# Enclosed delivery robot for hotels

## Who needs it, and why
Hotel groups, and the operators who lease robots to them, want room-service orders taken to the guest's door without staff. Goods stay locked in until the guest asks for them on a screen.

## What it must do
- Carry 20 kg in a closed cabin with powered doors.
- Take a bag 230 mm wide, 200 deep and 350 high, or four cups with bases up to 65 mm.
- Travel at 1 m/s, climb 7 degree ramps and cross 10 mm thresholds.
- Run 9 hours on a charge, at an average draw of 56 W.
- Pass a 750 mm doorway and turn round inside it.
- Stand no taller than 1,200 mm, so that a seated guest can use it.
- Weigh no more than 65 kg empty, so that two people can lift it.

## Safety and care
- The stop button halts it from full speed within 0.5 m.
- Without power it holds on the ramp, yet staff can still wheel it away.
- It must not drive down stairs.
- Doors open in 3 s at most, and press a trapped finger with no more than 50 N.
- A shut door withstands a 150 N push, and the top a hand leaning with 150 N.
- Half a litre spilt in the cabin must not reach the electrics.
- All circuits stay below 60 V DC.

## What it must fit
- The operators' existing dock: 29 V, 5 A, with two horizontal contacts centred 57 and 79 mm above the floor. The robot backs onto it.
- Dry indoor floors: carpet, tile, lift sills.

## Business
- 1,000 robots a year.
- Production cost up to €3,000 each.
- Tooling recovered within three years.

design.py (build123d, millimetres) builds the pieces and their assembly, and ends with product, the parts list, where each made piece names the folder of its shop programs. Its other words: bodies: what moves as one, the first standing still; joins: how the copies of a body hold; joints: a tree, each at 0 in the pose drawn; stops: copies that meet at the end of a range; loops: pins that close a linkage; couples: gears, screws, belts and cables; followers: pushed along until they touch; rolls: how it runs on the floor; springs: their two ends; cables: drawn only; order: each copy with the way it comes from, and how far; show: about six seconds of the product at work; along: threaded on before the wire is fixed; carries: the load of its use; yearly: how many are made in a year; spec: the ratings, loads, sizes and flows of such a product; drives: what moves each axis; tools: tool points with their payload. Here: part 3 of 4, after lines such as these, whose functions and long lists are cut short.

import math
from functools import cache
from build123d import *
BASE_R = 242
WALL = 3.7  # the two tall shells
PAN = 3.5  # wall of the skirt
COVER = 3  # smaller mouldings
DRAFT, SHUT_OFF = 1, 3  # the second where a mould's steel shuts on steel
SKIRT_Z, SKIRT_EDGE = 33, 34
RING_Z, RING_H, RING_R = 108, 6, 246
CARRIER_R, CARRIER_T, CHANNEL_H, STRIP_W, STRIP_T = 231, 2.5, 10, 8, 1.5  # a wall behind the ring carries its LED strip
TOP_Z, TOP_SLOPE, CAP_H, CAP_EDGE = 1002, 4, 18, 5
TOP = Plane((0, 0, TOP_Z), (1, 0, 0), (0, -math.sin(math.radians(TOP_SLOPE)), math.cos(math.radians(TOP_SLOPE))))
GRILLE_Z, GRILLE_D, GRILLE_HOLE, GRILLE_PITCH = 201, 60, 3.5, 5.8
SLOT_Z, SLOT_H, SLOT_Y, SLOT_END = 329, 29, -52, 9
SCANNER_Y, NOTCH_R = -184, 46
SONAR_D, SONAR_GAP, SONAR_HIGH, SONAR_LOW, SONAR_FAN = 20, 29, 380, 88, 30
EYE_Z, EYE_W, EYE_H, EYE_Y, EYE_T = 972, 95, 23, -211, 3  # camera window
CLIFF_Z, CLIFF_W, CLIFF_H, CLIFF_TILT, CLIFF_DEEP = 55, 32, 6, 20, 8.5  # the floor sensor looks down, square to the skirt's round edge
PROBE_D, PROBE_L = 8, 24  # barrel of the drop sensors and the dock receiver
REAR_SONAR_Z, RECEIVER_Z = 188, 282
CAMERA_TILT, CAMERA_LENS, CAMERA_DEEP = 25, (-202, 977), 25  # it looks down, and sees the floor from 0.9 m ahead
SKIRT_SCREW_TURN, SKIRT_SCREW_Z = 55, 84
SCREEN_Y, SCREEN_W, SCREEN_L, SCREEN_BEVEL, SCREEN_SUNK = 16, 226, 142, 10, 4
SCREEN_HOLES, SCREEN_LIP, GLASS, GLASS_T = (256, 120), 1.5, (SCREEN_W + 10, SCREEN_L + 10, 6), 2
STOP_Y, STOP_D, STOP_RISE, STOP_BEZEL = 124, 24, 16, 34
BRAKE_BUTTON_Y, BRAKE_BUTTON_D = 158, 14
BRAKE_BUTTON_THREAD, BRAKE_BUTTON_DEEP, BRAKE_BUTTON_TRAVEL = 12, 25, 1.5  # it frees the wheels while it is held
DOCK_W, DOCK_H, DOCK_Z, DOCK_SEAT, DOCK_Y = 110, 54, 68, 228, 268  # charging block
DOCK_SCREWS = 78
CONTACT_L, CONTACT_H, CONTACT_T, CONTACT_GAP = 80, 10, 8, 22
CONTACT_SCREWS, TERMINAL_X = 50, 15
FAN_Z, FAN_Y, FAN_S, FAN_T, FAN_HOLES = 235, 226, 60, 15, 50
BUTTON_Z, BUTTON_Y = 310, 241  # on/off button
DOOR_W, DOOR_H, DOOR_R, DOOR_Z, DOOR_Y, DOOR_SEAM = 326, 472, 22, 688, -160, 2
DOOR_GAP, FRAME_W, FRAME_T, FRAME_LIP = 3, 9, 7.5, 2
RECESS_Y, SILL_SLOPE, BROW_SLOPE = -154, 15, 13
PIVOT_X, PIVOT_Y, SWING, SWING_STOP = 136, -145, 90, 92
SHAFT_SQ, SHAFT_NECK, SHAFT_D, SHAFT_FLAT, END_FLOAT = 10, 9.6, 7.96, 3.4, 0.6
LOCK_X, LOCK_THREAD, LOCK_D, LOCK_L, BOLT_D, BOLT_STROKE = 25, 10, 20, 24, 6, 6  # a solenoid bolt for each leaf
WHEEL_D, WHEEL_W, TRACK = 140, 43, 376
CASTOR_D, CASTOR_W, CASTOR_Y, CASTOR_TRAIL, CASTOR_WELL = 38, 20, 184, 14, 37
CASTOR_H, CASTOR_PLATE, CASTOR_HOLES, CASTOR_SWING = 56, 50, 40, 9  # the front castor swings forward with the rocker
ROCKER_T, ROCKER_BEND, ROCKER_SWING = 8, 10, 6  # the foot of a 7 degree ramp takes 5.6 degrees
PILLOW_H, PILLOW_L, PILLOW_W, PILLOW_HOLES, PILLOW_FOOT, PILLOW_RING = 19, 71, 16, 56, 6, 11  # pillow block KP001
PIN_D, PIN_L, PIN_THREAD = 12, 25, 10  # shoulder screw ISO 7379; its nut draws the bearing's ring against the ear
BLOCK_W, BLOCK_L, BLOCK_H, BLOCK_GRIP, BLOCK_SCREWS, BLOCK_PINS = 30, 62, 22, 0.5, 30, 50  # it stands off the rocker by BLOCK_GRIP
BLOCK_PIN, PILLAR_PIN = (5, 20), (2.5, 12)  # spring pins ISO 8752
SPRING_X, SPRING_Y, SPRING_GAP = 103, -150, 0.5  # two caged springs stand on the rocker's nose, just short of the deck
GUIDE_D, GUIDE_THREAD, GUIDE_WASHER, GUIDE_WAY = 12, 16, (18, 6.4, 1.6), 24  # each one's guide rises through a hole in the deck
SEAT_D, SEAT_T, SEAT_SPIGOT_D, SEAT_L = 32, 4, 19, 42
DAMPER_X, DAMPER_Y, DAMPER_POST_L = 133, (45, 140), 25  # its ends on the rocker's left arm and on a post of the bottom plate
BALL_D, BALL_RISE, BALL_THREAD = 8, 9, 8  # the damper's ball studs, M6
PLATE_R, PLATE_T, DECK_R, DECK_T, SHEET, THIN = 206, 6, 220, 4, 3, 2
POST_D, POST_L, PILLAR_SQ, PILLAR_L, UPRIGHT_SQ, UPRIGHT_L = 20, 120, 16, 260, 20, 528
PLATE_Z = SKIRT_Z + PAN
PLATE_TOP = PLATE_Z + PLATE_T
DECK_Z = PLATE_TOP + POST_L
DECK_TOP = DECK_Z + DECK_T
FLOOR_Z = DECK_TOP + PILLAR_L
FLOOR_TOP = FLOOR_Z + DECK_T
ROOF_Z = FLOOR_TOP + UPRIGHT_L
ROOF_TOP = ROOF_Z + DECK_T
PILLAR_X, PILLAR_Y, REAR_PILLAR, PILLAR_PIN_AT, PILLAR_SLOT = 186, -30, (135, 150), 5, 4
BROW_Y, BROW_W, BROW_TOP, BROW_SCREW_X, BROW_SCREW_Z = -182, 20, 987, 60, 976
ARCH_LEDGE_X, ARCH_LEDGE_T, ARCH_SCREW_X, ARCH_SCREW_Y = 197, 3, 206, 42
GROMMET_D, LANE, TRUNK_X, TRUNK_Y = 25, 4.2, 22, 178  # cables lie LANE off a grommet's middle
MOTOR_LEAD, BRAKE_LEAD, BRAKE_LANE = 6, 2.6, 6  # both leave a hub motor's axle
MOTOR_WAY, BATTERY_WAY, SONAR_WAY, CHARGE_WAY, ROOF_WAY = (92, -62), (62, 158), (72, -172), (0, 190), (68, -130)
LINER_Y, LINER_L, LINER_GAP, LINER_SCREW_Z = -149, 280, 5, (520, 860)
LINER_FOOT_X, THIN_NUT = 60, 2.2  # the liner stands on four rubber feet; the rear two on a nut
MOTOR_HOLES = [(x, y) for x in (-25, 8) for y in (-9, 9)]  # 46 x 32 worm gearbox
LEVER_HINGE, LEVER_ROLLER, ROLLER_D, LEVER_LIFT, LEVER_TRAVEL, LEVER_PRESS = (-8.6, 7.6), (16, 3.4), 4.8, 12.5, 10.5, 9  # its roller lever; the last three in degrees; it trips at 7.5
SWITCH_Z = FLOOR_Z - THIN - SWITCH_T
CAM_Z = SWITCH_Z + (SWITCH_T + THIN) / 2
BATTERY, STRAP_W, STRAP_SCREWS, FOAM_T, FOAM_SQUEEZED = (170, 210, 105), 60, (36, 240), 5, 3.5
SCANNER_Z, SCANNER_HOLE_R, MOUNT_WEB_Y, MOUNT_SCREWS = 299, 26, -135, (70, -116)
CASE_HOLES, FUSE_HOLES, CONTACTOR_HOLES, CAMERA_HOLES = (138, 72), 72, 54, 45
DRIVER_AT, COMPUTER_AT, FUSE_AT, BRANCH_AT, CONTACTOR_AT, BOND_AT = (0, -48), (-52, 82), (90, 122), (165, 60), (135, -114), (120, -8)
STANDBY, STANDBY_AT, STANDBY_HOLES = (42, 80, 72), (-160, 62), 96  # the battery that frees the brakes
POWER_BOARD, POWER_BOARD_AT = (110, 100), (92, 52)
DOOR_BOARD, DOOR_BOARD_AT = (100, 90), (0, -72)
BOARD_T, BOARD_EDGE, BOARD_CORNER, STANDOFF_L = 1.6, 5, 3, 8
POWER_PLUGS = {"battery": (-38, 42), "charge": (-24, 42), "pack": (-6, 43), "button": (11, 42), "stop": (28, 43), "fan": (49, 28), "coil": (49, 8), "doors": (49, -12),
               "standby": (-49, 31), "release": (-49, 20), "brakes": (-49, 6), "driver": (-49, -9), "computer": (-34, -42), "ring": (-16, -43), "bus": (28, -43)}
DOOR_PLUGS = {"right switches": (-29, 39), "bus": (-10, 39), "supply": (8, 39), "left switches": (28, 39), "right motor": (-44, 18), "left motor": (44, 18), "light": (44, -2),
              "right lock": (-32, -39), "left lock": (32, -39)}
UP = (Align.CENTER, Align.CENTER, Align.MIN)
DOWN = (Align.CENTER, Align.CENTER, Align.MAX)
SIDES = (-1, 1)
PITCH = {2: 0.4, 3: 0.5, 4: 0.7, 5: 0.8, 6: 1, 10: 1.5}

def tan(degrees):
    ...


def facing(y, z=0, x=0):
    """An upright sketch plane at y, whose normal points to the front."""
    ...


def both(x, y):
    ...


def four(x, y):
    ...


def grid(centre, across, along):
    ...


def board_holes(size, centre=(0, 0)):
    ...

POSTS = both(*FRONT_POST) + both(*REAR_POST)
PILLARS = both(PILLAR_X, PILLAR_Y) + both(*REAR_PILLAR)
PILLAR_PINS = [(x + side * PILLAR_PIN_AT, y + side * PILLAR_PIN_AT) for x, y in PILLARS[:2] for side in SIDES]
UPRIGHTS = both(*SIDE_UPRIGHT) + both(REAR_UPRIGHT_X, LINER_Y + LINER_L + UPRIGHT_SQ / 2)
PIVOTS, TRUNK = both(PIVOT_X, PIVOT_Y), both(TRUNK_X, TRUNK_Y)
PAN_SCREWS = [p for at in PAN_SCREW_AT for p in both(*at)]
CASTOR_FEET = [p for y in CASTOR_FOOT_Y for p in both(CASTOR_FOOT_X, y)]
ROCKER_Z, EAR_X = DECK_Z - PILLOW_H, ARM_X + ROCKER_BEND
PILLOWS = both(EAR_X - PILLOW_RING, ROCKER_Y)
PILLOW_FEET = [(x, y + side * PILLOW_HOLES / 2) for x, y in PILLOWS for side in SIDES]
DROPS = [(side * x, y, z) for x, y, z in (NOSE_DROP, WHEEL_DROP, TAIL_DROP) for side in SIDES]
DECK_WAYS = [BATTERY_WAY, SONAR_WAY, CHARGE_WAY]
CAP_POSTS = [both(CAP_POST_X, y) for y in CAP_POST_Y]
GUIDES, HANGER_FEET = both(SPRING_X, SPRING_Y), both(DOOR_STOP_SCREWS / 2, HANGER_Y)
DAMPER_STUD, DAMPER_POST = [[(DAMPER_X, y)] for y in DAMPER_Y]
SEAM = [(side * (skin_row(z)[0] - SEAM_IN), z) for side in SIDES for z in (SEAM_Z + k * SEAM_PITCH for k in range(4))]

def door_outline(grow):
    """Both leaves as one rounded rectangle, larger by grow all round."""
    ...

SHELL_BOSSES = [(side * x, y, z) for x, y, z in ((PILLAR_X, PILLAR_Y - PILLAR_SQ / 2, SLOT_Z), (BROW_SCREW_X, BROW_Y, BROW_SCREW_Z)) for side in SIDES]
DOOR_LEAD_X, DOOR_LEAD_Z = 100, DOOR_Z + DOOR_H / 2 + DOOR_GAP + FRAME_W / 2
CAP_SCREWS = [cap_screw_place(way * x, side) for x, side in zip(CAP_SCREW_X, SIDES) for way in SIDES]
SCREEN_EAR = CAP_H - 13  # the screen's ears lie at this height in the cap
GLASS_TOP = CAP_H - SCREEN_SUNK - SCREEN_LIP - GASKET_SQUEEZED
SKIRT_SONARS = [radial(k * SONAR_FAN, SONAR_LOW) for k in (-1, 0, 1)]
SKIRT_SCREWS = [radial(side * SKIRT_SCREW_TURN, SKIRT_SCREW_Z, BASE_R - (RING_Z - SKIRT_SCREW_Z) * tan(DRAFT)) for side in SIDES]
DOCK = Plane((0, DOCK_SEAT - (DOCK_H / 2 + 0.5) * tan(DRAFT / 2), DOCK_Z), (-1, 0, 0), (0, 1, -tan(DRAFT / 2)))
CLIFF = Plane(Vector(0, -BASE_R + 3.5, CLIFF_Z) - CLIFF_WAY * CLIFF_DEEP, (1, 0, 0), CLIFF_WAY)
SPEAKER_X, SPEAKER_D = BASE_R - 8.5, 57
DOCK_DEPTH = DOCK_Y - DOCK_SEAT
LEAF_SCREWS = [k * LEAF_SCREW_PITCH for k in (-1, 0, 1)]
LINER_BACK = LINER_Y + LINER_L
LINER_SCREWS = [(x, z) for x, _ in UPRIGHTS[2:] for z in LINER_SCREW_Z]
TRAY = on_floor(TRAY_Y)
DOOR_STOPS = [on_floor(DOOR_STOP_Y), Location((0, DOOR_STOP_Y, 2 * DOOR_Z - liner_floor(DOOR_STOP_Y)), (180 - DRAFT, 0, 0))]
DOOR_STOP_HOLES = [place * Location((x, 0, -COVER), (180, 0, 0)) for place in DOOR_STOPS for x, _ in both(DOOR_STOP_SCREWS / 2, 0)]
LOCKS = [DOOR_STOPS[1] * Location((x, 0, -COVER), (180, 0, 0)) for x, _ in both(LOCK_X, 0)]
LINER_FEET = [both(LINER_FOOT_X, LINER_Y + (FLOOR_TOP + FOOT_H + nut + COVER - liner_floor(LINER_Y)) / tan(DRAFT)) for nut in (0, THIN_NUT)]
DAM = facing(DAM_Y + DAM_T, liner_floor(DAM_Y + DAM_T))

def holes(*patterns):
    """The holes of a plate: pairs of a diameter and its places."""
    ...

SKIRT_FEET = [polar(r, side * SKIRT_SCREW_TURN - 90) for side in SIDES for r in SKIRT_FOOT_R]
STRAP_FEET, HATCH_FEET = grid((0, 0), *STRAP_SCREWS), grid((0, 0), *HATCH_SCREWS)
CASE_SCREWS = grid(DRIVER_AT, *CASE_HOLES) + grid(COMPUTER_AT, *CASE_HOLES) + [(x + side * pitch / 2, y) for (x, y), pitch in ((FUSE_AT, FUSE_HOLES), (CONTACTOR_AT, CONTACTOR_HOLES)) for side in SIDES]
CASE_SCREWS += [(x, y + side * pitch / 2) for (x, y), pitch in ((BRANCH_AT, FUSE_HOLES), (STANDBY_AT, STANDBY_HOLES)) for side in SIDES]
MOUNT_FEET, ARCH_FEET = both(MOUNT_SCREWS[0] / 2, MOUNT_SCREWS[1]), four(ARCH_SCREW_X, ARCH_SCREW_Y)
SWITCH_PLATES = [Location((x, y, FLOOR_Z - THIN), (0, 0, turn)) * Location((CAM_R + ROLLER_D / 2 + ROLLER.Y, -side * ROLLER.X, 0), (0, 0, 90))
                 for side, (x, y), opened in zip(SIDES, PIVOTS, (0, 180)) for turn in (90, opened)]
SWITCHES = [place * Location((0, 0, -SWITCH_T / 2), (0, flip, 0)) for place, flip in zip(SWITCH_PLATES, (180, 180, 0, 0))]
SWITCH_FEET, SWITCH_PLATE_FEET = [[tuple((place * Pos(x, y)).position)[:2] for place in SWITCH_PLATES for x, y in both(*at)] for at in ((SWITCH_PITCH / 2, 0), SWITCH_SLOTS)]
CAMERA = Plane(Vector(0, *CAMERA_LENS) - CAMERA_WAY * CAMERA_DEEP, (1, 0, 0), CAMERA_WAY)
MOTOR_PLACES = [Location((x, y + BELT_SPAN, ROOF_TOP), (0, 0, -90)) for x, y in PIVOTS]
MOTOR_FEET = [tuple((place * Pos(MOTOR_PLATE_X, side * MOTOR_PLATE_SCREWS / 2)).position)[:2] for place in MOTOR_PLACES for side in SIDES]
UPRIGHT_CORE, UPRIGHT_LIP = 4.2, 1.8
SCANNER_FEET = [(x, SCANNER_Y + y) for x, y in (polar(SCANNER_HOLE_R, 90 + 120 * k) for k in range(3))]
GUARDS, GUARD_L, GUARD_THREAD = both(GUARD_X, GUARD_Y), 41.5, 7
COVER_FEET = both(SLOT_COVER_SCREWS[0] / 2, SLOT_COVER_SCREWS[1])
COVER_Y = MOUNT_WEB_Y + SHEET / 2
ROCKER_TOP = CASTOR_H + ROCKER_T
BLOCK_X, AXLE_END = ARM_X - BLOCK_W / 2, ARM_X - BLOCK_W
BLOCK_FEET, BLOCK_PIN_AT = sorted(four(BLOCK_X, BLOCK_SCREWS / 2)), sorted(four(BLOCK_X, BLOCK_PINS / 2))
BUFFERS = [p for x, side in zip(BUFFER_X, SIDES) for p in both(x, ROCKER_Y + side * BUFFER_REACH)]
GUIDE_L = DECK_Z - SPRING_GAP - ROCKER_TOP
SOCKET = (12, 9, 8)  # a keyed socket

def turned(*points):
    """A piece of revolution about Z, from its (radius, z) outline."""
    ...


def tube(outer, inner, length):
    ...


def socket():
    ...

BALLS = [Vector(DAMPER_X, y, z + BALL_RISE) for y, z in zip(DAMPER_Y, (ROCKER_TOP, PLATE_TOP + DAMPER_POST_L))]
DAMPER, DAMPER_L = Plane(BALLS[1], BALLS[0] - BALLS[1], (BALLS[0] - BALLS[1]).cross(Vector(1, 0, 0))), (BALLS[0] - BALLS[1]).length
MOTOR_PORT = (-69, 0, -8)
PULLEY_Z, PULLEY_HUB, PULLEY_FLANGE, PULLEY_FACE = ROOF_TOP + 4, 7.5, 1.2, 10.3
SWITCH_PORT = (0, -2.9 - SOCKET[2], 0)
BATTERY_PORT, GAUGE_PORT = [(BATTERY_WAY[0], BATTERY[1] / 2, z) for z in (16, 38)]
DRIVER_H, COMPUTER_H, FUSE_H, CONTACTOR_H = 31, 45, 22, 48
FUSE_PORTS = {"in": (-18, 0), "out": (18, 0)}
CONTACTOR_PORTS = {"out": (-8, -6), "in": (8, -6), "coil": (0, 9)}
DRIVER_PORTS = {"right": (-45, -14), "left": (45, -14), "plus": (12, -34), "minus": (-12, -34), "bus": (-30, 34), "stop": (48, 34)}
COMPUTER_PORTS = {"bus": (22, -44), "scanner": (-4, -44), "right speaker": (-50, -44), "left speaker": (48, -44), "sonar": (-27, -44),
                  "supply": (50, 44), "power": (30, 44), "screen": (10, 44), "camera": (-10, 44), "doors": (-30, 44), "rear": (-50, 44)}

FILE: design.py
def make_scanner_head():
    with BuildPart() as head:
        add(turned((8.05, 19.6), (35, 19.6), (35, 38), (32, 41), (0, 41), (0, 26.1), (8.05, 26.1)))
        with Locations(facing(-31, 30)), GridLocations(20, 0, 2, 1):  # laser and lens
            Cylinder(5, 6, align=UP, mode=Mode.SUBTRACT)
    return head.part


def make_depth_camera():
    """Its back lies on z = 0."""
    with BuildPart() as camera:
        with BuildSketch():
            SlotOverall(90, 25)
        extrude(amount=CAMERA_DEEP)
        with Locations(Rot(180, 0, 0)):
            add(socket())
        with Locations(*[(x, 0, CAMERA_DEEP) for x in (-30, -8, 20, 33)]):
            Cylinder(4, 1, align=DOWN, mode=Mode.SUBTRACT)
        with GridLocations(CAMERA_HOLES, 0, 2, 1):
            Cylinder(1.5, 5, align=UP, mode=Mode.SUBTRACT)
    return camera.part


SONAR_DEEP = 23


def make_sonar():
    """Two transducers in rubber sleeves on their board; their faces lie just under z = 0."""
    r = SONAR_D / 2 - 0.05
    with BuildPart() as sonar:
        with GridLocations(SONAR_GAP, 0, 2, 1):
            add(turned((0, -14), (r, -14), (r, -1), (r - 2, -1), (r - 2, -2), (0, -2)))
        with Locations((0, 0, -14)):
            Box(52, 22, 1.6, align=DOWN)
        with Locations(Location((0, 0, SOCKET[2] - SONAR_DEEP), (180, 0, 0))):
            add(socket())
    return sonar.part


def make_floor_sensor():
    with BuildPart() as sensor:
        with BuildSketch():
            SlotOverall(CLIFF_W + 0.1, CLIFF_H + 0.1)
        extrude(amount=8)
        Box(40, 10, 8, align=DOWN)
    return sensor.part


def make_probe():
    """Its lens lies on z = 0; its far end is a keyed M8 socket."""
    r = PROBE_D / 2
    return turned((0, -PROBE_L), (r - 0.5, -PROBE_L), (r - 0.5, 7 - PROBE_L), (r, 7 - PROBE_L), (r, -0.5), (r - 0.5, 0), (r - 1.2, 0), (r - 1.2, -0.4), (0, -0.4))


def with_socket(body, deep):
    """A unit of revolution whose back ends in a socket, so far under z = 0."""
    with BuildPart() as whole:
        add(body)
        with Locations(Location((0, 0, SOCKET[2] - deep), (180, 0, 0))):
            add(socket())
    return whole.part


SPEAKER_DEEP = 25


def make_speaker():
    r, back = SPEAKER_D / 2, SOCKET[2] - SPEAKER_DEEP
    return with_socket(turned((0, back), (14.5, back), (14.5, -9), (22.5, -9), (r - 2, -2), (r, -2), (r, 0), (r - 3.5, 0), (8, -6), (0, -4)), SPEAKER_DEEP)


def make_screen_glass():
    with BuildPart() as glass:
        with BuildSketch(Plane.XY.offset(GLASS_TOP)):
            RectangleRounded(*GLASS)
        extrude(amount=-GLASS_T)
    return glass.part


SCREEN_BACK = -6


def make_screen_case():
    with BuildPart() as screen:
        with BuildSketch(Plane.XY.offset(SCREEN_EAR)):
            RectangleRounded(*GLASS)
        extrude(amount=GLASS_TOP - GLASS_T - SCREEN_EAR)
        with BuildSketch(Plane.XY.offset(SCREEN_EAR)):
            RectangleRounded(SCREEN_HOLES[0] + 10, SCREEN_HOLES[1] + 12, 5)
            add(holes((3.2, grid((0, 0), *SCREEN_HOLES))), mode=Mode.SUBTRACT)
        extrude(amount=-1.5)
        with BuildSketch(Plane.XY.offset(SCREEN_EAR)):
            RectangleRounded(150, 100, 5)
        extrude(amount=SCREEN_BACK - SCREEN_EAR)
        with Locations(Location((0, 50, -1.5), (-90, 0, 180))):
            add(socket())
    return screen.part


STOP_TRAVEL, STOP_DEEP, BUTTON_DEEP = 4, 30, 30


def make_stop_body():
    back = SOCKET[2] - STOP_DEEP
    return with_socket(turned((0, back), (7.6, back), (7.6, -12), (8, -12), (8, 0), (10, 0), (10, 3), (9, 4), (6.1, 4), (6.1, -1 - STOP_TRAVEL), (0, -1 - STOP_TRAVEL)), STOP_DEEP)


def make_stop_head():
    r, under = STOP_D / 2, 4 + STOP_TRAVEL
    return turned((0, -1), (6, -1), (6, under), (r, under), (r, STOP_RISE - 2), (r - 2, STOP_RISE), (0, STOP_RISE))


def make_power_button():
    back = SOCKET[2] - BUTTON_DEEP
    return with_socket(turned((0, back), (7.6, back), (7.6, -15), (8, -15), (8, 0), (9, 0), (9, 1), (8, 2), (6.2, 2), (6.2, 1.5), (6, 1.5), (6, 2.3), (0, 2.3)), BUTTON_DEEP)


def make_brake_button():
    """Its back ends in a keyed M8 socket."""
    r, head, well = BRAKE_BUTTON_THREAD / 2, BRAKE_BUTTON_D / 2, -1 - BRAKE_BUTTON_TRAVEL
    return turned((0, -BRAKE_BUTTON_DEEP), (4, -BRAKE_BUTTON_DEEP), (4, -18), (r - 1, -18), (r - 1, -12), (r, -12), (r, 0), (head, 0), (head, 0.7), (head - 0.8, 1.5), (4.6, 1.5), (4.6, well), (0, well))


def make_brake_button_head():
    return turned((0, -1), (4.5, -1), (4.5, 1.5), (4.2, 1.8), (0, 1.8))


def make_fan_frame():
    with BuildPart() as frame:
        with BuildSketch():
            RectangleRounded(FAN_S, FAN_S, 4)
            add(holes((FAN_S - 3, [(0, 0)]), (4.3, grid((0, 0), FAN_HOLES, FAN_HOLES))), mode=Mode.SUBTRACT)
        extrude(amount=FAN_T)
        Cylinder(14.5, 2.4, align=UP)
        Cylinder(3, 10, align=UP)
        with PolarLocations(21.5, 3):
            Box(16, 3, 2.4, align=UP)
        with Locations(Location((FAN_S / 2, 0, FAN_T / 2), (0, 90, 0))):
            add(socket())
    return frame.part


def make_fan_rotor():
    with BuildPart() as rotor:
        add(turned((3.05, 2.5), (14.5, 2.5), (14.5, FAN_T - 1), (0, FAN_T - 1), (0, 10.1), (3.05, 10.1)))
        with Locations((0, 0, 8.5)), PolarLocations(19.5, 7):
            Box(14, 12, 0.9, rotation=(40, 0, 0))
    return rotor.part


def make_antenna():
    with BuildPart() as antenna:
        Box(15, 80, 1, align=DOWN)
    return antenna.part


STRIP_PORT = CARRIER_R + 0.5 - SOCKET[2]


def make_ring_strip():
    """Its back, with the socket, lies on the ring's carrier wall; its LEDs face outward."""
    with BuildPart() as strip:
        with BuildSketch(Plane.XZ):
            Polygon(*[(CARRIER_R + out - side * STRIP_W / 2 * tan(DRAFT), side * STRIP_W / 2) for out, side in ((0, -1), (STRIP_T, -1), (STRIP_T, 1), (0, 1))], align=None)
        revolve(axis=Axis.Z, revolution_arc=179)
        with Locations(facing(STRIP_PORT + SOCKET[2])):
            add(socket())
    return strip.part


def make_door_strip():
    with BuildPart() as strip:
        with BuildSketch(Plane.XY.offset(0.2)):
            add(door_outline(DOOR_GAP + FRAME_W / 2 + 2))
            add(door_outline(DOOR_GAP + FRAME_W / 2 - 2), mode=Mode.SUBTRACT)
        extrude(amount=1.6)
    return strip.part


# ---------------------------------------------------------------- Fasteners

BUTTON_HEAD = {3: (5.7, 1.65, 2), 4: (7.6, 2.2, 2.5), 5: (9.5, 2.75, 3), 6: (10.5, 3.3, 4)}  # ISO 7380: across, high, key


@cache
def button_screw(d, length):
    across, high, key = BUTTON_HEAD[d]
    with BuildPart() as screw:
        with BuildSketch(Plane.XZ):
            with BuildLine():
                Polyline((0.62 * key, high), (0, high), (0, -length), (0.4 * d, -length), (d / 2, 0.1 * d - length), (d / 2, 0), (across / 2, 0), (across / 2, 0.15 * high))
                RadiusArc((across / 2, 0.15 * high), (0.62 * key, high), -0.6 * across)
            make_face()
        revolve(axis=Axis.Z)
        with BuildSketch(Plane.XY.offset(high)):
            RegularPolygon(key / 2, 6, major_radius=False)
        extrude(amount=-0.6 * high, mode=Mode.SUBTRACT)
    return screw.part


def pan_screw(d, length, across, high, tip):
    with BuildPart() as screw:
        add(turned((0, -length), (tip / 2, -length), (d / 2, d - tip - length), (d / 2, 0), (across / 2, 0), (across / 2, 0.45 * high), (0.31 * across, high), (0, high)))
        with Locations((0, 0, high)), PolarLocations(0, 2, angular_range=180):
            Box(0.5 * across, 0.2 * d, 0.6 * high, align=DOWN, mode=Mode.SUBTRACT)
    return screw.part


def set_screw(d, length):
    with BuildPart() as screw:
        add(turned((0, -length), (0.38 * d, -length), (d / 2, 0.12 * d - length), (d / 2, 0), (0, 0)))
        with BuildSketch():
            RegularPolygon(d / 4, 6, major_radius=False)
        extrude(amount=-0.4 * length, mode=Mode.SUBTRACT)
    return screw.part


def make_rocker_pin():
    """The end of its shoulder lies on z = 0."""
    r, core = PIN_D / 2, PIN_THREAD / 2
    with BuildPart() as pin:
        add(turned((0, -16), (core - 0.9, -16), (core, -15.1), (core, -3), (3.95, -3), (3.95, 0), (r - 0.35, 0), (r, 0.35), (r, PIN_L), (9, PIN_L), (9, PIN_L + 7.3), (8.3, PIN_L + 8), (0, PIN_L + 8)))
        with BuildSketch(Plane.XY.offset(PIN_L + 8)):
            RegularPolygon(3, 6, major_radius=False)
        extrude(amount=-4.9, mode=Mode.SUBTRACT)
    return pin.part


def spring_pin(d, length):
    with BuildPart() as pin:
        Cylinder(d / 2, length, align=DOWN)
        chamfer(pin.edges().filter_by(GeomType.CIRCLE), 0.1 * d)
        Cylinder(0.3 * d, length, align=DOWN, mode=Mode.SUBTRACT)
        Box(0.12 * d, d, length, align=(Align.CENTER, Align.MAX, Align.MAX), mode=Mode.SUBTRACT)
    return pin.part


CAM_WASHER_T = 0.8


def make_cam_washer():
    return tube(9, 3.2, CAM_WASHER_T)


def lock_nut(d, flats, height, collar):
    with BuildPart() as nut:
        add(hex_nut(d, flats, height))
        add(turned((d / 2, height), (0.47 * flats, height), (0.4 * flats, height + collar), (d / 2, height + collar)))
    return nut.part


def make_insert():
    return turned((2, 0), (2, -6), (2.5, -6), (2.5, 0))


def hex_nut(d, flats, height):
    with BuildPart() as nut:
        with BuildSketch():
            RegularPolygon(flats / 2, 6, major_radius=False)
            Circle(d / 2, mode=Mode.SUBTRACT)
        extrude(amount=height)
    return nut.part


def standoff(length):
    with BuildPart() as post:
        with BuildSketch():
            RegularPolygon(2.75, 6, major_radius=False, rotation=30)
        extrude(amount=length)
        Cylinder(1.5, 6, align=DOWN)
        with Locations((0, 0, length)):
            Cylinder(1.5, 6, align=DOWN, mode=Mode.SUBTRACT)
    return post.part


TERMINAL_T, TERMINAL_L = 0.8, 12


def make_ring_terminal():
    with BuildPart() as terminal:
        Cylinder(3, TERMINAL_T, align=UP)
        Box(7, 3, TERMINAL_T, align=(Align.MIN, Align.CENTER, Align.MIN))
        with Locations(Location((TERMINAL_L, 0, 1.7), (0, 90, 0))):
            Cylinder(1.7, 6, align=DOWN)
        Cylinder(1.6, 5, mode=Mode.SUBTRACT)
    return terminal.part

def make_slot_nut():
    with BuildPart() as nut:
        with BuildSketch(Plane.YZ):
            Polygon((-2.95, 0.8), (-2.95, 0), (-5, 0), (-5, -1.8), (-3.1, -3.7), (3.1, -3.7), (5, -1.8), (5, 0), (2.95, 0), (2.95, 0.8), align=None)
        extrude(amount=6, both=True)
        Cylinder(2.5, 10, mode=Mode.SUBTRACT)
    return nut.part


# ---------------------------------------------------------------- Places; of a pair, the first is on the robot's right, at -X


def on(z, points):
    return [Pos(x, y, z) for x, y in points]


def under(z, points):
    return [Location((x, y, z), (180, 0, 0)) for x, y in points]


def forward(y, points):
    return [facing(y, z, x).location for x, z in points]


def backward(y, points):
    return [Plane((x, y, z), (-1, 0, 0), (0, 1, 0)).location for x, z in points]


def each(places, inner):
    return [place * at for place in places for at in inner]


HERE, FLANKS = [Location()], [Rot(0, 0, 180), Rot(0, 0, 0)]
HUBS = [Plane((side * TRACK / 2, 0, WHEEL_D / 2), (0, 0, 1), (side, 0, 0)).location for side in SIDES]
TRUNNIONS = [Plane((x, y, ROCKER_Z), (0, side, 0), (side, 0, 0)).location for side, (x, y) in zip(SIDES, PILLOWS)]
CASTORS = each(FLANKS, [Pos(0, CASTOR_Y, CASTOR_H)])
LEAVES = [Plane((side * PIVOT_X, PIVOT_Y, DOOR_Z), (side, 0, 0), (0, -1, 0)).location for side in SIDES]
MOTOR_PULLEYS = [place * Pos(0, 0, PULLEY_Z - ROOF_TOP) for place in MOTOR_PLACES]
PRESSED = [LEVER_PRESS, 0] * 2  # with the doors shut
RINGS = each(FLANKS, [Pos(0, 0, RING_Z + RING_H / 2)])
SONARS = [place.location for place in SKIRT_SONARS] + forward(-BASE_R, [(0, SONAR_HIGH)]) + backward(BASE_R, [(0, REAR_SONAR_Z)])
RECEIVER = backward(BASE_R - 0.5, [(0, RECEIVER_Z)])[0]
SCREEN, STOP = TOP.location * Pos(0, SCREEN_Y), TOP.location * Pos(0, STOP_Y, CAP_H)
BRAKE_BUTTON = TOP.location * Pos(0, BRAKE_BUTTON_Y, CAP_H)
BUTTON, FAN = backward(BUTTON_Y, [(0, BUTTON_Z)])[0], facing(FAN_Y, FAN_Z).location
DOCK_FACE = [DOCK.location * Pos(0, side * CONTACT_GAP / 2, DOCK_DEPTH) for side in SIDES]
TERMINALS = each(DOCK_FACE, [Location((TERMINAL_X, 0, 0), (0, 180, 0))])
BOND = Location((*BOND_AT, DECK_TOP), (0, 0, 180))
POWER_HOLES, DOOR_HOLES = board_holes(POWER_BOARD, POWER_BOARD_AT), board_holes(DOOR_BOARD, DOOR_BOARD_AT)
FAN_SCREWS, ANTENNA_X = grid((0, FAN_Z), FAN_HOLES, FAN_HOLES), 170
FEET = under(FLOOR_TOP, LINER_FEET[0]) + under(FLOOR_TOP + THIN_NUT, LINER_FEET[1])

PLACES = {
    "Bottom plate": [Pos(0, 0, PLATE_Z)],
    "Post": on(PLATE_TOP, POSTS),
    "Deck": [Pos(0, 0, DECK_Z)],
    "Pillar": on(DECK_TOP, PILLARS),
    "Pillar pin": under(DECK_Z, PILLAR_PINS) + on(FLOOR_TOP, PILLAR_PINS),
    "Cabin floor": [Pos(0, 0, FLOOR_Z)],
    "Upright": on(FLOOR_TOP, UPRIGHTS),
    "Cabin roof": HERE,
    "Grommet": on(DECK_TOP, DECK_WAYS) + on(ROOF_TOP, both(*ROOF_WAY)),
    "Lead grip": on(DECK_TOP, both(*MOTOR_WAY)),
    "Trunk grip": on(FLOOR_TOP, TRUNK) + on(ROOF_TOP, TRUNK),
    "Castor bracket": [Pos(0, CASTOR_Y, PLATE_TOP)],
    "Castor plate": CASTORS,
    "Castor fork": CASTORS,
    "Castor wheel": CASTORS,
    "Rocker": [Pos(0, 0, CASTOR_H)],
    "Pillow block": TRUNNIONS,
    "Pillow ring": TRUNNIONS,
    "Lock nut": under(DECK_Z - PILLOW_FOOT, PILLOW_FEET),
    "Rocker pin": each(TRUNNIONS, [Pos(0, 0, PILLOW_RING + ROCKER_T - PIN_L)]),
    "Pivot nut": each(TRUNNIONS, under(-PILLOW_W / 2, [(0, 0)])),
    "Rocker buffer": under(PLATE_TOP, BUFFERS),
    "Spring guide": on(ROCKER_TOP, GUIDES),
    "Spring seat": on(ROCKER_TOP, GUIDES) + under(ROCKER_TOP + GUIDE_L, GUIDES),
    "Rocker spring": on(ROCKER_TOP + SEAT_T, GUIDES),
    "Guide washer": on(ROCKER_TOP + GUIDE_L, GUIDES),
    "Damper post": on(PLATE_TOP, DAMPER_POST),
    "Ball stud": [Pos(ball) * Pos(0, 0, -BALL_RISE) for ball in BALLS],
    "Damper tube": [DAMPER.location],
    "Damper rod": [DAMPER.location * Location((DAMPER_L, 0, 0), (0, 0, 180))],
    "Axle block": on(ROCKER_TOP + BLOCK_GRIP, both(BLOCK_X, 0)),
    "Block pin": on(CASTOR_H + BLOCK_PIN[1], BLOCK_PIN_AT),
    "Hub motor stator": HUBS,
    "Hub motor rotor": HUBS,
    "Tyre": HUBS,
    "Battery hatch": [Pos(0, 0, PLATE_Z)],
    "Battery": [Pos(0, 0, PLATE_Z)],
    "Battery pad": [Pos(0, 0, PLATE_Z + BATTERY[2] + FOAM_SQUEEZED - FOAM_T)],  # drawn unsqueezed
    "Battery strap": [Pos(0, 0, PLATE_TOP)],
    "Standby battery": on(DECK_TOP, [STANDBY_AT]),
    "Wheel driver": on(DECK_TOP, [DRIVER_AT]),
    "Computer": on(DECK_TOP, [COMPUTER_AT]),
    "Fuse holder": on(DECK_TOP, [FUSE_AT]),
    "Branch fuse": [Location((*BRANCH_AT, DECK_TOP), (0, 0, -90))],
    "Contactor": on(DECK_TOP, [CONTACTOR_AT]),
    "Standoff": on(DECK_TOP, POWER_HOLES) + on(ROOF_TOP, DOOR_HOLES),
    "Power board": on(DECK_TOP + STANDOFF_L, [POWER_BOARD_AT]),
    "Door board": on(ROOF_TOP + STANDOFF_L, [DOOR_BOARD_AT]),
    "Scanner mount": [Pos(0, 0, DECK_TOP)],
    "Slot cover": backward(COVER_Y, [(0, 0)]),
    "Scanner base": [Pos(0, SCANNER_Y, SCANNER_Z)],
    "Scanner head": [Pos(0, SCANNER_Y, SCANNER_Z)],
    "Guard post": on(SCANNER_Z, GUARDS),
    "Cabin liner": HERE,
    "Foot stud": FEET,
    "Foot rubber": FEET,
    "Thin nut": on(FLOOR_TOP, LINER_FEET[1]),
    "Door stop": DOOR_STOPS[:1],
    "Lock bar": DOOR_STOPS[1:],
    "Lock hanger": under(ROOF_Z, HANGER_FEET),
    "Door lock": LOCKS,
    "Lock bolt": LOCKS,
    "Spill dam": [DAM.location],
    "Sill seal": [Pos(0, 0, DOOR_Z - DOOR_H / 2)],  # drawn unsqueezed
    "Slot nut": [Plane((x, LINER_BACK + UPRIGHT_LIP, z), (0, 0, 1), (0, -1, 0)).location for x, z in LINER_SCREWS],
    "Cup tray": [TRAY],
    "Door leaf": LEAVES,
    "Door shaft": on(DOOR_Z, PIVOTS),
    "Pivot bush": on(FLOOR_TOP, PIVOTS) + under(ROOF_Z, PIVOTS),
    "Switch cam": [Location((x, y, CAM_Z), (0, 0, 90)) for x, y in PIVOTS],
    "Cam washer": under(CAM_Z - THIN, PIVOTS),
    "Switch plate": SWITCH_PLATES,
    "End switch": SWITCHES,
    "Switch lever": [place * Location(LEVER_HINGE, (0, 0, LEVER_LIFT - angle)) for place, angle in zip(SWITCHES, PRESSED)],
    "Motor plate": MOTOR_PLACES,
    "Door motor": MOTOR_PLACES,
    "Door motor shaft": MOTOR_PLACES,
    "Motor pulley": MOTOR_PULLEYS,
    "Door clutch": on(PULLEY_Z, PIVOTS),
    "Door pulley": on(PULLEY_Z, PIVOTS),
    "Door belt": on(PULLEY_Z + PULLEY_HUB + PULLEY_FLANGE + PULLEY_FACE / 2, PIVOTS),
    "Depth camera": [CAMERA.location],
    "Skirt": HERE,
    "Skirt bracket": [Location((0, 0, PLATE_TOP), (0, 0, side * SKIRT_SCREW_TURN - 90)) for side in SIDES],
    "Sonar": SONARS,
    "Floor sensor": [CLIFF.location],
    "Drop sensor": [Location(at, (180, 0, 0)) for at in DROPS],
    "Dock receiver": [RECEIVER],
    "Charging block": [DOCK.location],
    "Charging contact": DOCK_FACE,
    "Ring terminal": TERMINALS + [BOND],
    "Light ring": RINGS,
    "Ring LED strip": RINGS,
    "Wheel arch": FLANKS,
    "Speaker": each(FLANKS, [Plane((SPEAKER_X, 0, GRILLE_Z), (0, 1, 0), (1, 0, 0)).location]),
    "Front shell": HERE,
    "Door light": forward(RECESS_Y, [(0, DOOR_Z)]),
    "Door LED strip": forward(RECESS_Y, [(0, DOOR_Z)]),
    "Camera window": forward(EYE_Y, [(0, EYE_Z)]),
    "Rear shell": HERE,
    "Fan frame": [FAN],
    "Fan rotor": [FAN],
    "Power button": [BUTTON],
    "Panel nut": [place * Location((0, 0, -wall), (180, 0, 0)) for place, wall in ((BUTTON, WALL), (STOP, COVER))],
    "Front cap post": on(ROOF_TOP, CAP_POSTS[0]),
    "Rear cap post": on(ROOF_TOP, CAP_POSTS[1]),
    "Top cap": [TOP.location],
    "Screen case": [SCREEN],
    "Screen glass": [SCREEN],
    "Screen gasket": [SCREEN * Pos(0, 0, GLASS_TOP)],  # drawn unsqueezed
    "Stop button": [STOP],
    "Stop button head": [STOP],
    "Brake button": [BRAKE_BUTTON],
    "Brake button head": [BRAKE_BUTTON],
    "Brake button nut": [BRAKE_BUTTON * Location((0, 0, -COVER), (180, 0, 0))],
    "Antenna": each([TOP.location], on(CAP_H - COVER, both(ANTENNA_X, 0))),
}

FASTENERS = {  # by use: the piece and its places; those that go into the frame, shafts and pulleys get medium thread lock
    "under plate": ("Screw M6x16", under(PLATE_Z, POSTS + DAMPER_POST)),
    "on deck": ("Screw M6x16", on(DECK_TOP, POSTS)),
    "under deck": ("Screw M6x16", under(DECK_Z, PILLARS)),
    "on floor": ("Screw M6x16", on(FLOOR_TOP, PILLARS)),
    "under guides": ("Screw M6x16", under(CASTOR_H, GUIDES)),
    "on guides": ("Screw M6x16", on(ROCKER_TOP + GUIDE_L + GUIDE_WASHER[2], GUIDES)),
    "pillow blocks": ("Screw M6x20", on(DECK_TOP, PILLOW_FEET)),
    "axle blocks": ("Screw M6x30", on(ROCKER_TOP + BLOCK_GRIP + BLOCK_H, BLOCK_FEET)),
    "under floor": ("Screw M5x16", under(FLOOR_Z, UPRIGHTS)),
    "on roof": ("Screw M5x16", on(ROOF_TOP, UPRIGHTS)),
    "hatch": ("Screw M5x10", under(PLATE_Z - DECK_T, HATCH_FEET)),
    "castor bracket": ("Screw M5x10", on(PLATE_TOP + DECK_T, CASTOR_FEET)),
    "strap": ("Screw M5x8", on(PLATE_TOP + SHEET, STRAP_FEET)),
    "liner": ("Screw M5x8", forward(LINER_BACK - COVER, LINER_SCREWS)),
    "front castor": ("Screw M4x8", each(CASTORS[:1], under(-2, grid((0, 0), CASTOR_HOLES, CASTOR_HOLES)))),
    "rear castor": ("Screw M4x6", each(CASTORS[1:], under(-2, grid((0, 0), CASTOR_HOLES, CASTOR_HOLES)))),
    "motor plates": ("Screw M4x6", on(ROOF_TOP + THIN, MOTOR_FEET)),
    "skirt brackets": ("Screw M4x8", on(PLATE_TOP + DECK_T, SKIRT_FEET)),
    "deck units": ("Screw M4x8", on(DECK_TOP + SHEET, CASE_SCREWS + MOUNT_FEET)),
    "arches": ("Screw M4x8", on(DECK_TOP + ARCH_LEDGE_T, ARCH_FEET)),
    "under skirt": ("Screw M4x8", under(SKIRT_Z, PAN_SCREWS)),
    "door stop": ("Screw M4x8", DOOR_STOP_HOLES[:2]),
    "lock bar": ("Screw M4x12", each(DOOR_STOP_HOLES[2:], [Pos(0, 0, SHEET)])),
    "hangers": ("Screw M4x8", on(ROOF_TOP, HANGER_FEET)),
    "skirt side": ("Screw M4x20", [place.location for place in SKIRT_SCREWS]),
    "brow": ("Screw M4x10", backward(BROW_Y + DECK_T, both(BROW_SCREW_X, BROW_SCREW_Z))),
    "dock": ("Screw M4x10", each([DOCK.location], under(-PAN, both(DOCK_SCREWS / 2, 0)))),
    "cams": ("Screw M3x8", under(CAM_Z - THIN - CAM_WASHER_T, PIVOTS)),
    "leaves": ("Screw M4x16", each(LEAVES, under(-SHAFT_SQ / 2, [(0, y) for y in LEAF_SCREWS]))),
    "fan": ("Screw M4x20", forward(FAN_Y - FAN_T, FAN_SCREWS)),
    "pillars": ("Screw M4x22", backward(PILLAR_Y + PILLAR_SQ / 2, both(PILLAR_X, SLOT_Z))),
    "seam": ("Pan screw M4x10", backward(WALL, SEAM)),
    "cap": ("Screw M3x10", [place.location for place in CAP_SCREWS]),
    "motors": ("Screw M3x6", each(MOTOR_PLACES, on(THIN, MOTOR_HOLES))),
    "slot cover": ("Screw M3x6", backward(COVER_Y + THIN, COVER_FEET)),
    "camera": ("Screw M3x8", each([CAMERA.location], under(-DECK_T, both(CAMERA_HOLES / 2, 0)))),
    "scanner": ("Screw M3x8", under(SCANNER_Z - SHEET, SCANNER_FEET + GUARDS)),
    "terminals": ("Screw M3x5", each(TERMINALS, [Pos(0, 0, TERMINAL_T)])),
    "contacts": ("Screw M3x6", each(DOCK_FACE, under(-COVER, both(CONTACT_SCREWS / 2, 0)))),
    "bond": ("Screw M3x5", [BOND * Pos(0, 0, TERMINAL_T)]),
    "switches": ("Pan screw M2x8", under(SWITCH_Z, SWITCH_FEET)),
    "switch plates": ("Screw M3x6", under(FLOOR_Z - THIN, SWITCH_PLATE_FEET)),
    "power board": ("Screw M3x6", on(DECK_TOP + STANDOFF_L + BOARD_T, POWER_HOLES)),
    "door board": ("Screw M3x6", on(ROOF_TOP + STANDOFF_L + BOARD_T, DOOR_HOLES)),
    "screen": ("Tapping screw", each([SCREEN], under(SCREEN_EAR - 1.5, grid((0, 0), *SCREEN_HOLES)))),
    "clutches": ("Set screw M4x5", each(PLACES["Door clutch"], [Location((SHAFT_FLAT + 5, 0, PULLEY_HUB / 2), (0, 90, 0))])),
    "motor pulleys": ("Set screw M3x3", each(MOTOR_PULLEYS, [Location((2.5 + 3, 0, PULLEY_HUB / 2), (0, 90, 0))])),
    "front inserts": ("Insert", backward(0, SEAM) + [backward(y, [(x, z)])[0] for x, y, z in SHELL_BOSSES]),
    "rear inserts": ("Insert", forward(FAN_Y, FAN_SCREWS)),
    "dock inserts": ("Insert", each([DOCK.location], under(0, both(DOCK_SCREWS / 2, 0)))),
    "leaf inserts": ("Insert", each(LEAVES, under(SHAFT_SQ / 2, [(0, y) for y in LEAF_SCREWS]))),
}
COPIES = {name: [f"{name}-{k + 1}" for k in range(len(places))] for name, places in PLACES.items()}
for use, (name, places) in FASTENERS.items():
    before = PLACES.setdefault(name, [])
    COPIES[use] = [f"{name}-{len(before) + k + 1}" for k in range(len(places))]
    before += places


# ---------------------------------------------------------------- Wiring


def cable(d, colour, *corners, first="frame"):
    """A cable along straight runs, with bends of 3.2 diameters' radius at the corners."""
    points = [Vector(corner) for corner in corners]
    ways = [(b - a).normalized() for a, b in zip(points, points[1:])]
    through = [(points[0], ways[0])]
    for point, come, go in zip(points[1:], ways, ways[1:]):
        back = 3.2 * d * tan(come.get_angle(go) / 2)
        through += [(point - come * back, come), (point + go * back, go)]
    through.append((points[-1], ways[-1]))
    return {"d": d, "finish": f"{colour} rubber", "through": [["frame" if k else first, list(point), list(way)] for k, (point, way) in enumerate(through)]}


def twin(*corners):
    """The two cores of a small load, side by side."""
    return [cable(1.3, colour, *[Vector(corner) + Vector(0.45, 0.45, 0.45) * side for corner in corners]) for side, colour in zip(SIDES, ("black", "red"))]


def over(start, z, *rest):
    """Corners of a run that goes plumb to the level z, along it by the given places, and plumb again to the last."""
    return [start, (*start[:2], z), *[(*place[:2], z) for place in rest], rest[-1]]


def ports(centre, z, places):
    return {name: (centre[0] + x, centre[1] + y, z) for name, (x, y) in places.items()}


def spot(place, x, y, z):
    return tuple((place * Pos(x, y, z)).position)


def beside(point, x, y=0):
    return (point[0] + x, point[1] + y, *point[2:])


DRIVER = ports(DRIVER_AT, DECK_TOP + DRIVER_H + SOCKET[2], DRIVER_PORTS)
COMPUTER = ports(COMPUTER_AT, DECK_TOP + COMPUTER_H + SOCKET[2], COMPUTER_PORTS)
FUSE = ports(FUSE_AT, DECK_TOP + FUSE_H + SOCKET[2], FUSE_PORTS)
BRANCH = {name: spot(PLACES["Branch fuse"][0], x, y, FUSE_H + SOCKET[2]) for name, (x, y) in FUSE_PORTS.items()}
CONTACTOR = ports(CONTACTOR_AT, DECK_TOP + CONTACTOR_H + SOCKET[2], CONTACTOR_PORTS)
POWER = ports(POWER_BOARD_AT, DECK_TOP + STANDOFF_L + BOARD_T, POWER_PLUGS)
DOORS = ports(DOOR_BOARD_AT, ROOF_TOP + STANDOFF_L + BOARD_T, DOOR_PLUGS)
PACK = (BATTERY_PORT[0], BATTERY_PORT[1] + 10, PLATE_Z + BATTERY_PORT[2])
GAUGE = (GAUGE_PORT[0], GAUGE_PORT[1] + SOCKET[2], PLATE_Z + GAUGE_PORT[2])
RING_MID = RING_Z + RING_H / 2
ATTIC, CELLAR = ROOF_TOP + 26, FLOOR_Z - 16  # levels above the roof and under the cabin floor


def pack_lead(start, y, z, way):
    """From the battery to its grommet, by a loop that lets the pack out through the hatch with its plugs on."""
    return [start, (start[0], y, start[2]), (start[0], y, 100), (-30, y, 100), (-30, y, z), (*way, z)]


def service_loop(z, x):
    """Slack over the deck, by which the rear shell is stood aside."""
    return [(x, 170, z), (-110, 170, z), (-110, 30, z), (-60, 30, z)]


def power_cables():
    plus, minus = [pack_lead(beside(PACK, side * LANE), y, z, beside(BATTERY_WAY, side * LANE)) for side, y, z in ((1, 132, 130), (-1, 139, 136))]
    data = pack_lead(GAUGE, 146, 142, beside(BATTERY_WAY, 0, LANE + 1))
    yield cable(4.5, "red", *plus, *over(plus[-1], 215, FUSE["in"])[1:])
    yield cable(4.5, "black", *minus, *over(minus[-1], 240, (32, 100), (32, -20), beside(DRIVER["minus"], -3))[1:])
    yield cable(3.5, "grey", *data, *over(data[-1], 226, POWER["pack"])[1:])
    yield cable(4.5, "red", *over(beside(FUSE["out"], 3), 245, (150, 100), (150, -60), CONTACTOR["in"]))
    yield cable(4.5, "red", *over(CONTACTOR["out"], 252, DRIVER["plus"]))
    yield cable(4.5, "red", *over(beside(FUSE["out"], -3), 222, BRANCH["in"]))
    yield cable(2.6, "red", *over(BRANCH["out"], 208, beside(POWER["battery"], -2)))
    yield cable(2.6, "black", *over(beside(DRIVER["minus"], 3), 228, (40, -10), beside(POWER["battery"], 2)))
    yield cable(2.6, "green", spot(BOND, TERMINAL_L, 0, 1.7), *over(spot(BOND, 2 * TERMINAL_L, 0, 1.7), 218, beside(DRIVER["minus"], 3, -3)))
    yield cable(3, "black", *over(POWER["coil"], 236, CONTACTOR["coil"]))
    yield cable(3.5, "red", *over(POWER["driver"], 242, DRIVER["stop"]))
    yield cable(3.5, "black", *over((*STANDBY_AT, DECK_TOP + STANDBY[2] + SOCKET[2]), 279, POWER["standby"]))
    yield cable(4, "grey", *over(POWER["computer"], 250, COMPUTER["supply"]))
    yield cable(3, "grey", *over(POWER["bus"], 258, COMPUTER["power"]))
    yield cable(3, "red", *over(spot(BUTTON, 0, 0, -BUTTON_DEEP), BUTTON_Z, *service_loop(BUTTON_Z, 0), POWER["button"])[1:])
    fan = spot(FAN, FAN_S / 2 + SOCKET[2], 0, FAN_T / 2)
    yield from twin(fan, *over(beside(fan, 14), 304, *service_loop(304, fan[0] + 14), POWER["fan"]))
    for terminal, side, colour in zip(TERMINALS, SIDES, ("black", "red")):
        lane = (side * LANE, CHARGE_WAY[1] - 2)
        yield cable(2.6, colour, spot(terminal, TERMINAL_L, 0, 1.7), spot(terminal, 2 * TERMINAL_L, 0, 1.7), spot(DOCK.location, 0, side * 3, 10), spot(DOCK.location, 0, side * 3, -12),
                    *over((*lane, DOCK_Z + side * 3), 200 + side * 2, (35, 150), beside(POWER["charge"], -side * 2)))


def wheel_cables():
    """Each rises beside the rocker's pivot, where it hardly moves."""
    for side, name in zip(SIDES, ("right", "left")):
        z, x = WHEEL_D / 2, side * MOTOR_WAY[0]
        yield cable(MOTOR_LEAD, "black", (side * AXLE_END, 0, z - 1.3), (x, 0, z - 1.3), *over((x, MOTOR_WAY[1], z), 226, DRIVER[name]), first="rocker")
        brake = over((x, MOTOR_WAY[1] + BRAKE_LANE, z + 6), 254 + side * 2, beside(POWER["brakes"], 0, side * 2.5))
        yield cable(BRAKE_LEAD, "grey", (side * AXLE_END, 0, z + 3.1), (x, 0, z + 4), *brake, first="rocker")
    yield cable(3.5, "grey", *over(DRIVER["bus"], 234, COMPUTER["bus"]))


def base_cables():
    yield cable(3.5, "black", *over((0, SCANNER_Y, SCANNER_Z - SOCKET[2]), 276, (-70, SCANNER_Y), (-70, -20), COMPUTER["scanner"]))
    for side, name in zip(SIDES, ("right", "left")):
        yield from twin((side * (SPEAKER_X - SPEAKER_DEEP), 0, GRILLE_Z), *over((side * 170, 0, GRILLE_Z), 264, COMPUTER[f"{name} speaker"]))
    right, middle, left, nose, tail = [[spot(place, x, 0, -SONAR_DEEP - out) for x, out in ((3, 0), (3, 14), (-3, 0), (-3, 14))] for place in SONARS]
    yield cable(3, "grey", *over(beside(COMPUTER["sonar"], 3), 268, (SONAR_WAY[0], -100), (*SONAR_WAY, SONAR_LOW)), left[1], left[0])
    yield cable(2.5, "grey", left[2], left[3], middle[1], middle[0])
    yield cable(2.5, "grey", middle[2], middle[3], right[1], right[0])
    floor = spot(CLIFF.location, 0, 5, -7.5)
    yield cable(2, "grey", (*floor[:2], SONAR_LOW - SOCKET[1] / 2), floor)
    yield cable(3, "grey", *over(nose[0], SONAR_HIGH, (nose[0][0], 110), (-130, 110), (-130, 0), beside(COMPUTER["sonar"], -3))[1:])
    yield cable(2.5, "grey", tail[0], tail[1], *over((-45, tail[1][1], REAR_SONAR_Z), 298, *service_loop(298, -45), beside(COMPUTER["rear"], -3)))
    yield cable(2.5, "grey", *over(spot(RECEIVER, 0, 0, -PROBE_L), RECEIVER_Z, *service_loop(RECEIVER_Z, 0), beside(COMPUTER["rear"], 3))[1:])
    for k, (x, y, z) in enumerate(DROPS):
        side, top = SIDES[k % 2], (x, y, z + PROBE_L)
        if y < 0:
            sonar = SONARS[side + 1]
            clear = [(side * (SPRING_X + 40), SPRING_Y - 15, 94)] if abs(x) > SPRING_X else []
            yield cable(2, "grey", top, (x, y, 94), *clear, spot(sonar, 0, 2.5, -SONAR_DEEP - 20), spot(sonar, 0, 2.5, -SONAR_DEEP))
        else:
            lane = beside(CHARGE_WAY, side * LANE, LANE)
            yield cable(2, "grey", top, (x, y, 100), *over((*lane, 100), 244 + side, (-60, 160), beside(COMPUTER["rear"], 0, side * 2)))
    yield from twin(*over(beside(POWER["ring"], -2.5), 210, (28, 60), (28, 160), (*beside(CHARGE_WAY, 0, LANE + 1), RING_MID)), (0, STRIP_PORT, RING_MID))
    yield from twin(*over(beside(POWER["ring"], 2.5), 214, (112, -30), (100, -145), (*beside(SONAR_WAY, 5), RING_MID)), (0, 15 - STRIP_PORT, RING_MID), (0, -STRIP_PORT, RING_MID))


def trunk_cables():
    """The leads of the screen and both buttons lie in loops on the roof, by which the top cap is laid aside."""
    (a, b, c, d), (e, f, g, h) = [[beside(way, x, y) for x, y in four(LANE, LANE)] for way in TRUNK[::-1]]
    screen = [spot(SCREEN, 0, 50 + SOCKET[2] + out, -1.5) for out in (30, 0)]
    camera = [spot(CAMERA.location, 0, 0, -SOCKET[2] - out) for out in (14, 0)]
    yield cable(4.5, "grey", *over(POWER["doors"], 275, (*b, ATTIC)), (55, 100, ATTIC), *over((55, 0, ATTIC), ATTIC, DOORS["supply"])[1:])
    yield cable(3.5, "red", *over(POWER["stop"], 283, (*d, ATTIC - 12)), *over((*d, ATTIC - 12), ATTIC - 12, (36, 20), (-36, 20), spot(STOP, 0, 0, -STOP_DEEP))[2:])
    yield cable(3.5, "black", *over(POWER["release"], 287, (*h, ATTIC - 14)), *over((*h, ATTIC - 14), ATTIC - 14, (20, 50), (-20, 50), spot(BRAKE_BUTTON, 0, 0, -BRAKE_BUTTON_DEEP))[2:])
    yield cable(4.5, "black", *over(COMPUTER["screen"], 291, (*a, ATTIC - 7)), *over((*a, ATTIC - 7), ATTIC - 7, (120, 130), (120, 40), (68, 40))[2:-1], (68, 130, screen[0][2]), *screen)
    yield cable(4, "black", *over(COMPUTER["camera"], 289, (*g, ATTIC - 6)), (-62, 110, ATTIC - 6), (-62, -105, ATTIC + 2), *camera)
    yield cable(3.5, "grey", *over(COMPUTER["doors"], 275, (*f, ATTIC)), *over((*f, ATTIC), ATTIC, DOORS["bus"])[2:])
    for side, name, lane in zip(SIDES, ("right", "left"), (e, c)):
        for (x, y), (switch, pin) in zip(four(0.7, 0.7), [(switch, pin) for switch in SWITCHES[side + 1:side + 3] for pin in (-1.25, 1.25)]):
            near, port = [spot(switch, pin, SWITCH_PORT[1] - out, 0) for out in (8, 0)]
            down = over(beside(DOORS[f"{name} switches"], 2 * x + 4 * y), ATTIC - 4 + y, (side * 45 + x, 120), (*beside(lane, x, y), CELLAR + y))
            yield cable(1.3, "black" if x < 0 else "white", *down, *over(down[-1], CELLAR + y, near)[2:], port)


def attic_cables():
    for side, name, motor, lock in zip(SIDES, ("right", "left"), MOTOR_PLACES, LOCKS):
        yield from twin(*over(DOORS[f"{name} motor"], ATTIC - 2, spot(motor, *MOTOR_PORT[:2], MOTOR_PORT[2] + SOCKET[2])))
        for pins, height in ((-2.5, LOCK_L / 3), (2.5, 2 * LOCK_L / 3)):  # its coil and its contact
            end = spot(lock, side * LOCK_D / 2, 0, height)
            yield from twin(*over(beside(DOORS[f"{name} lock"], pins), ATTIC - 4 + pins, (side * (ROOF_WAY[0] - pins), ROOF_WAY[1], end[2])), end)
        yield cable(1.4, "black", *[spot(TOP.location, side * x, SCREEN_Y, z) for x, z in ((75, -2), (ANTENNA_X, -2), (ANTENNA_X, CAP_H - COVER - 1))])
    # The door light's lead is taped up the inside of the front shell, and plugged in from above when the shell is on.
    behind = (DOOR_LEAD_X, LINER_Y + 8)
    yield from twin(*over(DOORS["light"], ATTIC - 6, (DOOR_LEAD_X, -105), (DOOR_LEAD_X, BROW_Y, ROOF_Z - 5)), (*behind, ROOF_Z - 5), (*behind, DOOR_LEAD_Z), (DOOR_LEAD_X, RECESS_Y - 0.2, DOOR_LEAD_Z))


# ---------------------------------------------------------------- The product

STEEL, BAR, ALLOY = "mild steel S235", "free-cutting steel 11SMnPb30", "aluminium 6061-T6"
WHITE, DARK, GLOW, COATED = "#f4f5f7 paint", "#33353a plastic", "#3fa0ff plastic", "dark grey paint"

MADE = {  # material and finish
    "Front shell": ("HIPS", WHITE),
    "Rear shell": ("HIPS", WHITE),
    "Top cap": ("ABS", "black plastic"),
    "Skirt": ("ABS", DARK),
    "Wheel arch": ("ABS", "#4b4d52 plastic"),
    "Charging block": ("ABS", "#8a8c91 plastic"),
    "Light ring": ("acrylic", GLOW),
    "Door light": ("acrylic", GLOW),
    "Camera window": ("acrylic", "black plastic"),
    "Door leaf": ("ABS", "#d5d8de plastic"),
    "Cabin liner": ("ABS", "light grey plastic"),
    "Cup tray": ("ABS", DARK),
    "Spill dam": ("ABS", "light grey plastic"),
    "Sill seal": ("foam", "black rubber"),
    "Bottom plate": (STEEL, COATED),
    "Deck": (STEEL, COATED),
    "Cabin floor": (STEEL, COATED),
    "Cabin roof": ("aluminium 5052-H32", "aluminium"),
    "Castor bracket": (STEEL, "zinc steel"),
    "Skirt bracket": (STEEL, "zinc steel"),
    "Battery hatch": (STEEL, COATED),
    "Battery strap": (STEEL, "zinc steel"),
    "Battery pad": ("foam", "black rubber"),
    "Scanner mount": (STEEL, "black paint"),
    "Slot cover": (STEEL, WHITE),
    "Rocker": (STEEL, COATED),
    "Motor plate": (STEEL, "zinc steel"),
    "Switch cam": (STEEL, "zinc steel"),
    "Post": (ALLOY, "aluminium"),
    "Pillar": (STEEL, "zinc steel"),
    "Upright": ("aluminium 6063-T6", "aluminium"),
    "Guard post": (ALLOY, "white paint"),
    "Door shaft": (BAR, "zinc steel"),
    "Axle block": (ALLOY, "aluminium"),
    "Door stop": (ALLOY, "aluminium"),
    "Lock bar": (ALLOY, "aluminium"),
    "Charging contact": ("brass C360", "nickel"),
    "Power board": ("FR4", "green plastic"),
    "Door board": ("FR4", "green plastic"),
    "Spring guide": (BAR, "zinc steel"),
    "Spring seat": ("acetal (POM)", "black plastic"),
    "Rocker spring": ("spring steel", "blackened steel"),
    "Lock hanger": (STEEL, "zinc steel"),
    "Switch plate": (STEEL, "zinc steel"),
    "Screen gasket": ("foam", "black rubber"),
}


def unit(name, material, finish, grams, *threads, **more):
    return {"bought": name, "material": material, "finish": finish, "grams": grams, **({"threads": list(threads)} if threads else {}), **more}


def thread(d, start, end, male=False, fine=1):
    return {"male": male, "d": d, "pitch": PITCH.get(d, fine), "from": list(start), "to": list(end)}


def standoff_unit(length, grams):
    return unit(f"male-female hexagon standoff M3 x {length:g} + 6, 5.5 across flats, brass", "brass", "brass", grams, thread(3, (0, 0, 0), (0, 0, -6), True), thread(3, (0, 0, length), (0, 0, length - 6)))


HUB_MOTOR = "brushless hub servo motor 5.5 inch, 24 V 150 W, 5 N m, with tyre, bearings, 4096-count encoder and spring-applied brake 6 N m, 24 V 11 W"
CASTOR = "swivel castor with plate 50 x 50, polyurethane wheel 38, 40 kg"
DOOR_MOTOR = "self-locking worm gear motor 24 V 0.15 A, 10 rpm, 1 N m, gearbox 46 x 32, D-shaft 6 x 25"
SCANNER = "laser scanner, 360 degrees, 25 m, 5 V 2 W"
TOUCH_SCREEN = "touch screen panel computer 10.1 inch, 12 V 8 W, with Wi-Fi, 4G and card reader"
STOP_BUTTON = "emergency stop button 16 mm, head 24, latching, 2 NC contacts, 3 A"
CASE_FAN = "axial fan with side socket, frame 60, 15 deep, 12 V 1 W, 28 m3/h"
MICROSWITCH = "sealed microswitch 20 x 10 with roller lever and two-pole socket, 30 V 0.1 A"
PILLOW = "self-aligning pillow block ball bearing KP001, bore 12, 19 high, bolts 56 apart"
CLUTCH = "friction slip clutch, bore 8, set to 0.5 N m, with timing pulley HTD 3M, 30 teeth, 9 mm belt"
LOCK = "tubular solenoid bolt 24 V 4 W, 20 x 24, nose M10, bolt 6, stroke 6, spring-thrown, with release knob and a contact that closes in the last 1 mm of the throw"
OIL_DAMPER = "hydraulic damper 6/15, stroke 20, length 105, 300 N at 25 mm/s inward, with a relief valve that limits it to 350 N, and free outward, with ball sockets and studs M6 x 8"
PUSH_BUTTON = "push button M12 x 0.75, momentary, flush, sealed to IP65, 36 V 2 A, with keyed socket"
LINER_FOOT = "rubber foot with stud 15 x 15, M4 x 13, 9 kg"
PANEL_THREAD = 16
BOUGHT = {
    "Hub motor stator": unit(HUB_MOTOR, "steel", "steel", 2200),
    "Hub motor rotor": unit(HUB_MOTOR, "aluminium", "black paint", 1100),
    "Tyre": unit(HUB_MOTOR, "rubber", "black rubber", 230),
    "Castor plate": unit(CASTOR, "steel", "zinc steel", 55),
    "Castor fork": unit(CASTOR, "steel", "blackened steel", 70),
    "Castor wheel": unit(CASTOR, "polyurethane", "black plastic", 25),
    "Pillow block": unit(PILLOW, "zinc", "zinc steel", 62),
    "Pillow ring": unit(PILLOW, "steel", "steel", 22),
    "Rocker pin": unit("shoulder screw 12 x 25, M10, ISO 7379, 12.9", "alloy steel 12.9", "blackened steel", 44.6, thread(PIN_THREAD, (0, 0, -3), (0, 0, -16), True)),
    "Pivot nut": {"bought": "ISO7040 M10"},
    "Lock nut": {"bought": "ISO7040 M6"},
    "Rocker buffer": {"bought": "FOOT 16x3"},
    "Guide washer": unit("large washer ISO 7093 M6, 18 x 1.6", "steel", "zinc steel", 2.8),
    "Damper post": unit(f"hexagon standoff M6 x {DAMPER_POST_L}, female-female, 10 across flats, steel", "steel", "zinc steel", 12, thread(6, (0, 0, 0), (0, 0, DAMPER_POST_L))),
    "Ball stud": unit(OIL_DAMPER, "steel", "zinc steel", 5.5, thread(6, (0, 0, 0), (0, 0, -BALL_THREAD), True)),
    "Damper tube": unit(OIL_DAMPER, "steel", "black paint", 42),
    "Damper rod": unit(OIL_DAMPER, "steel", "chrome", 18),
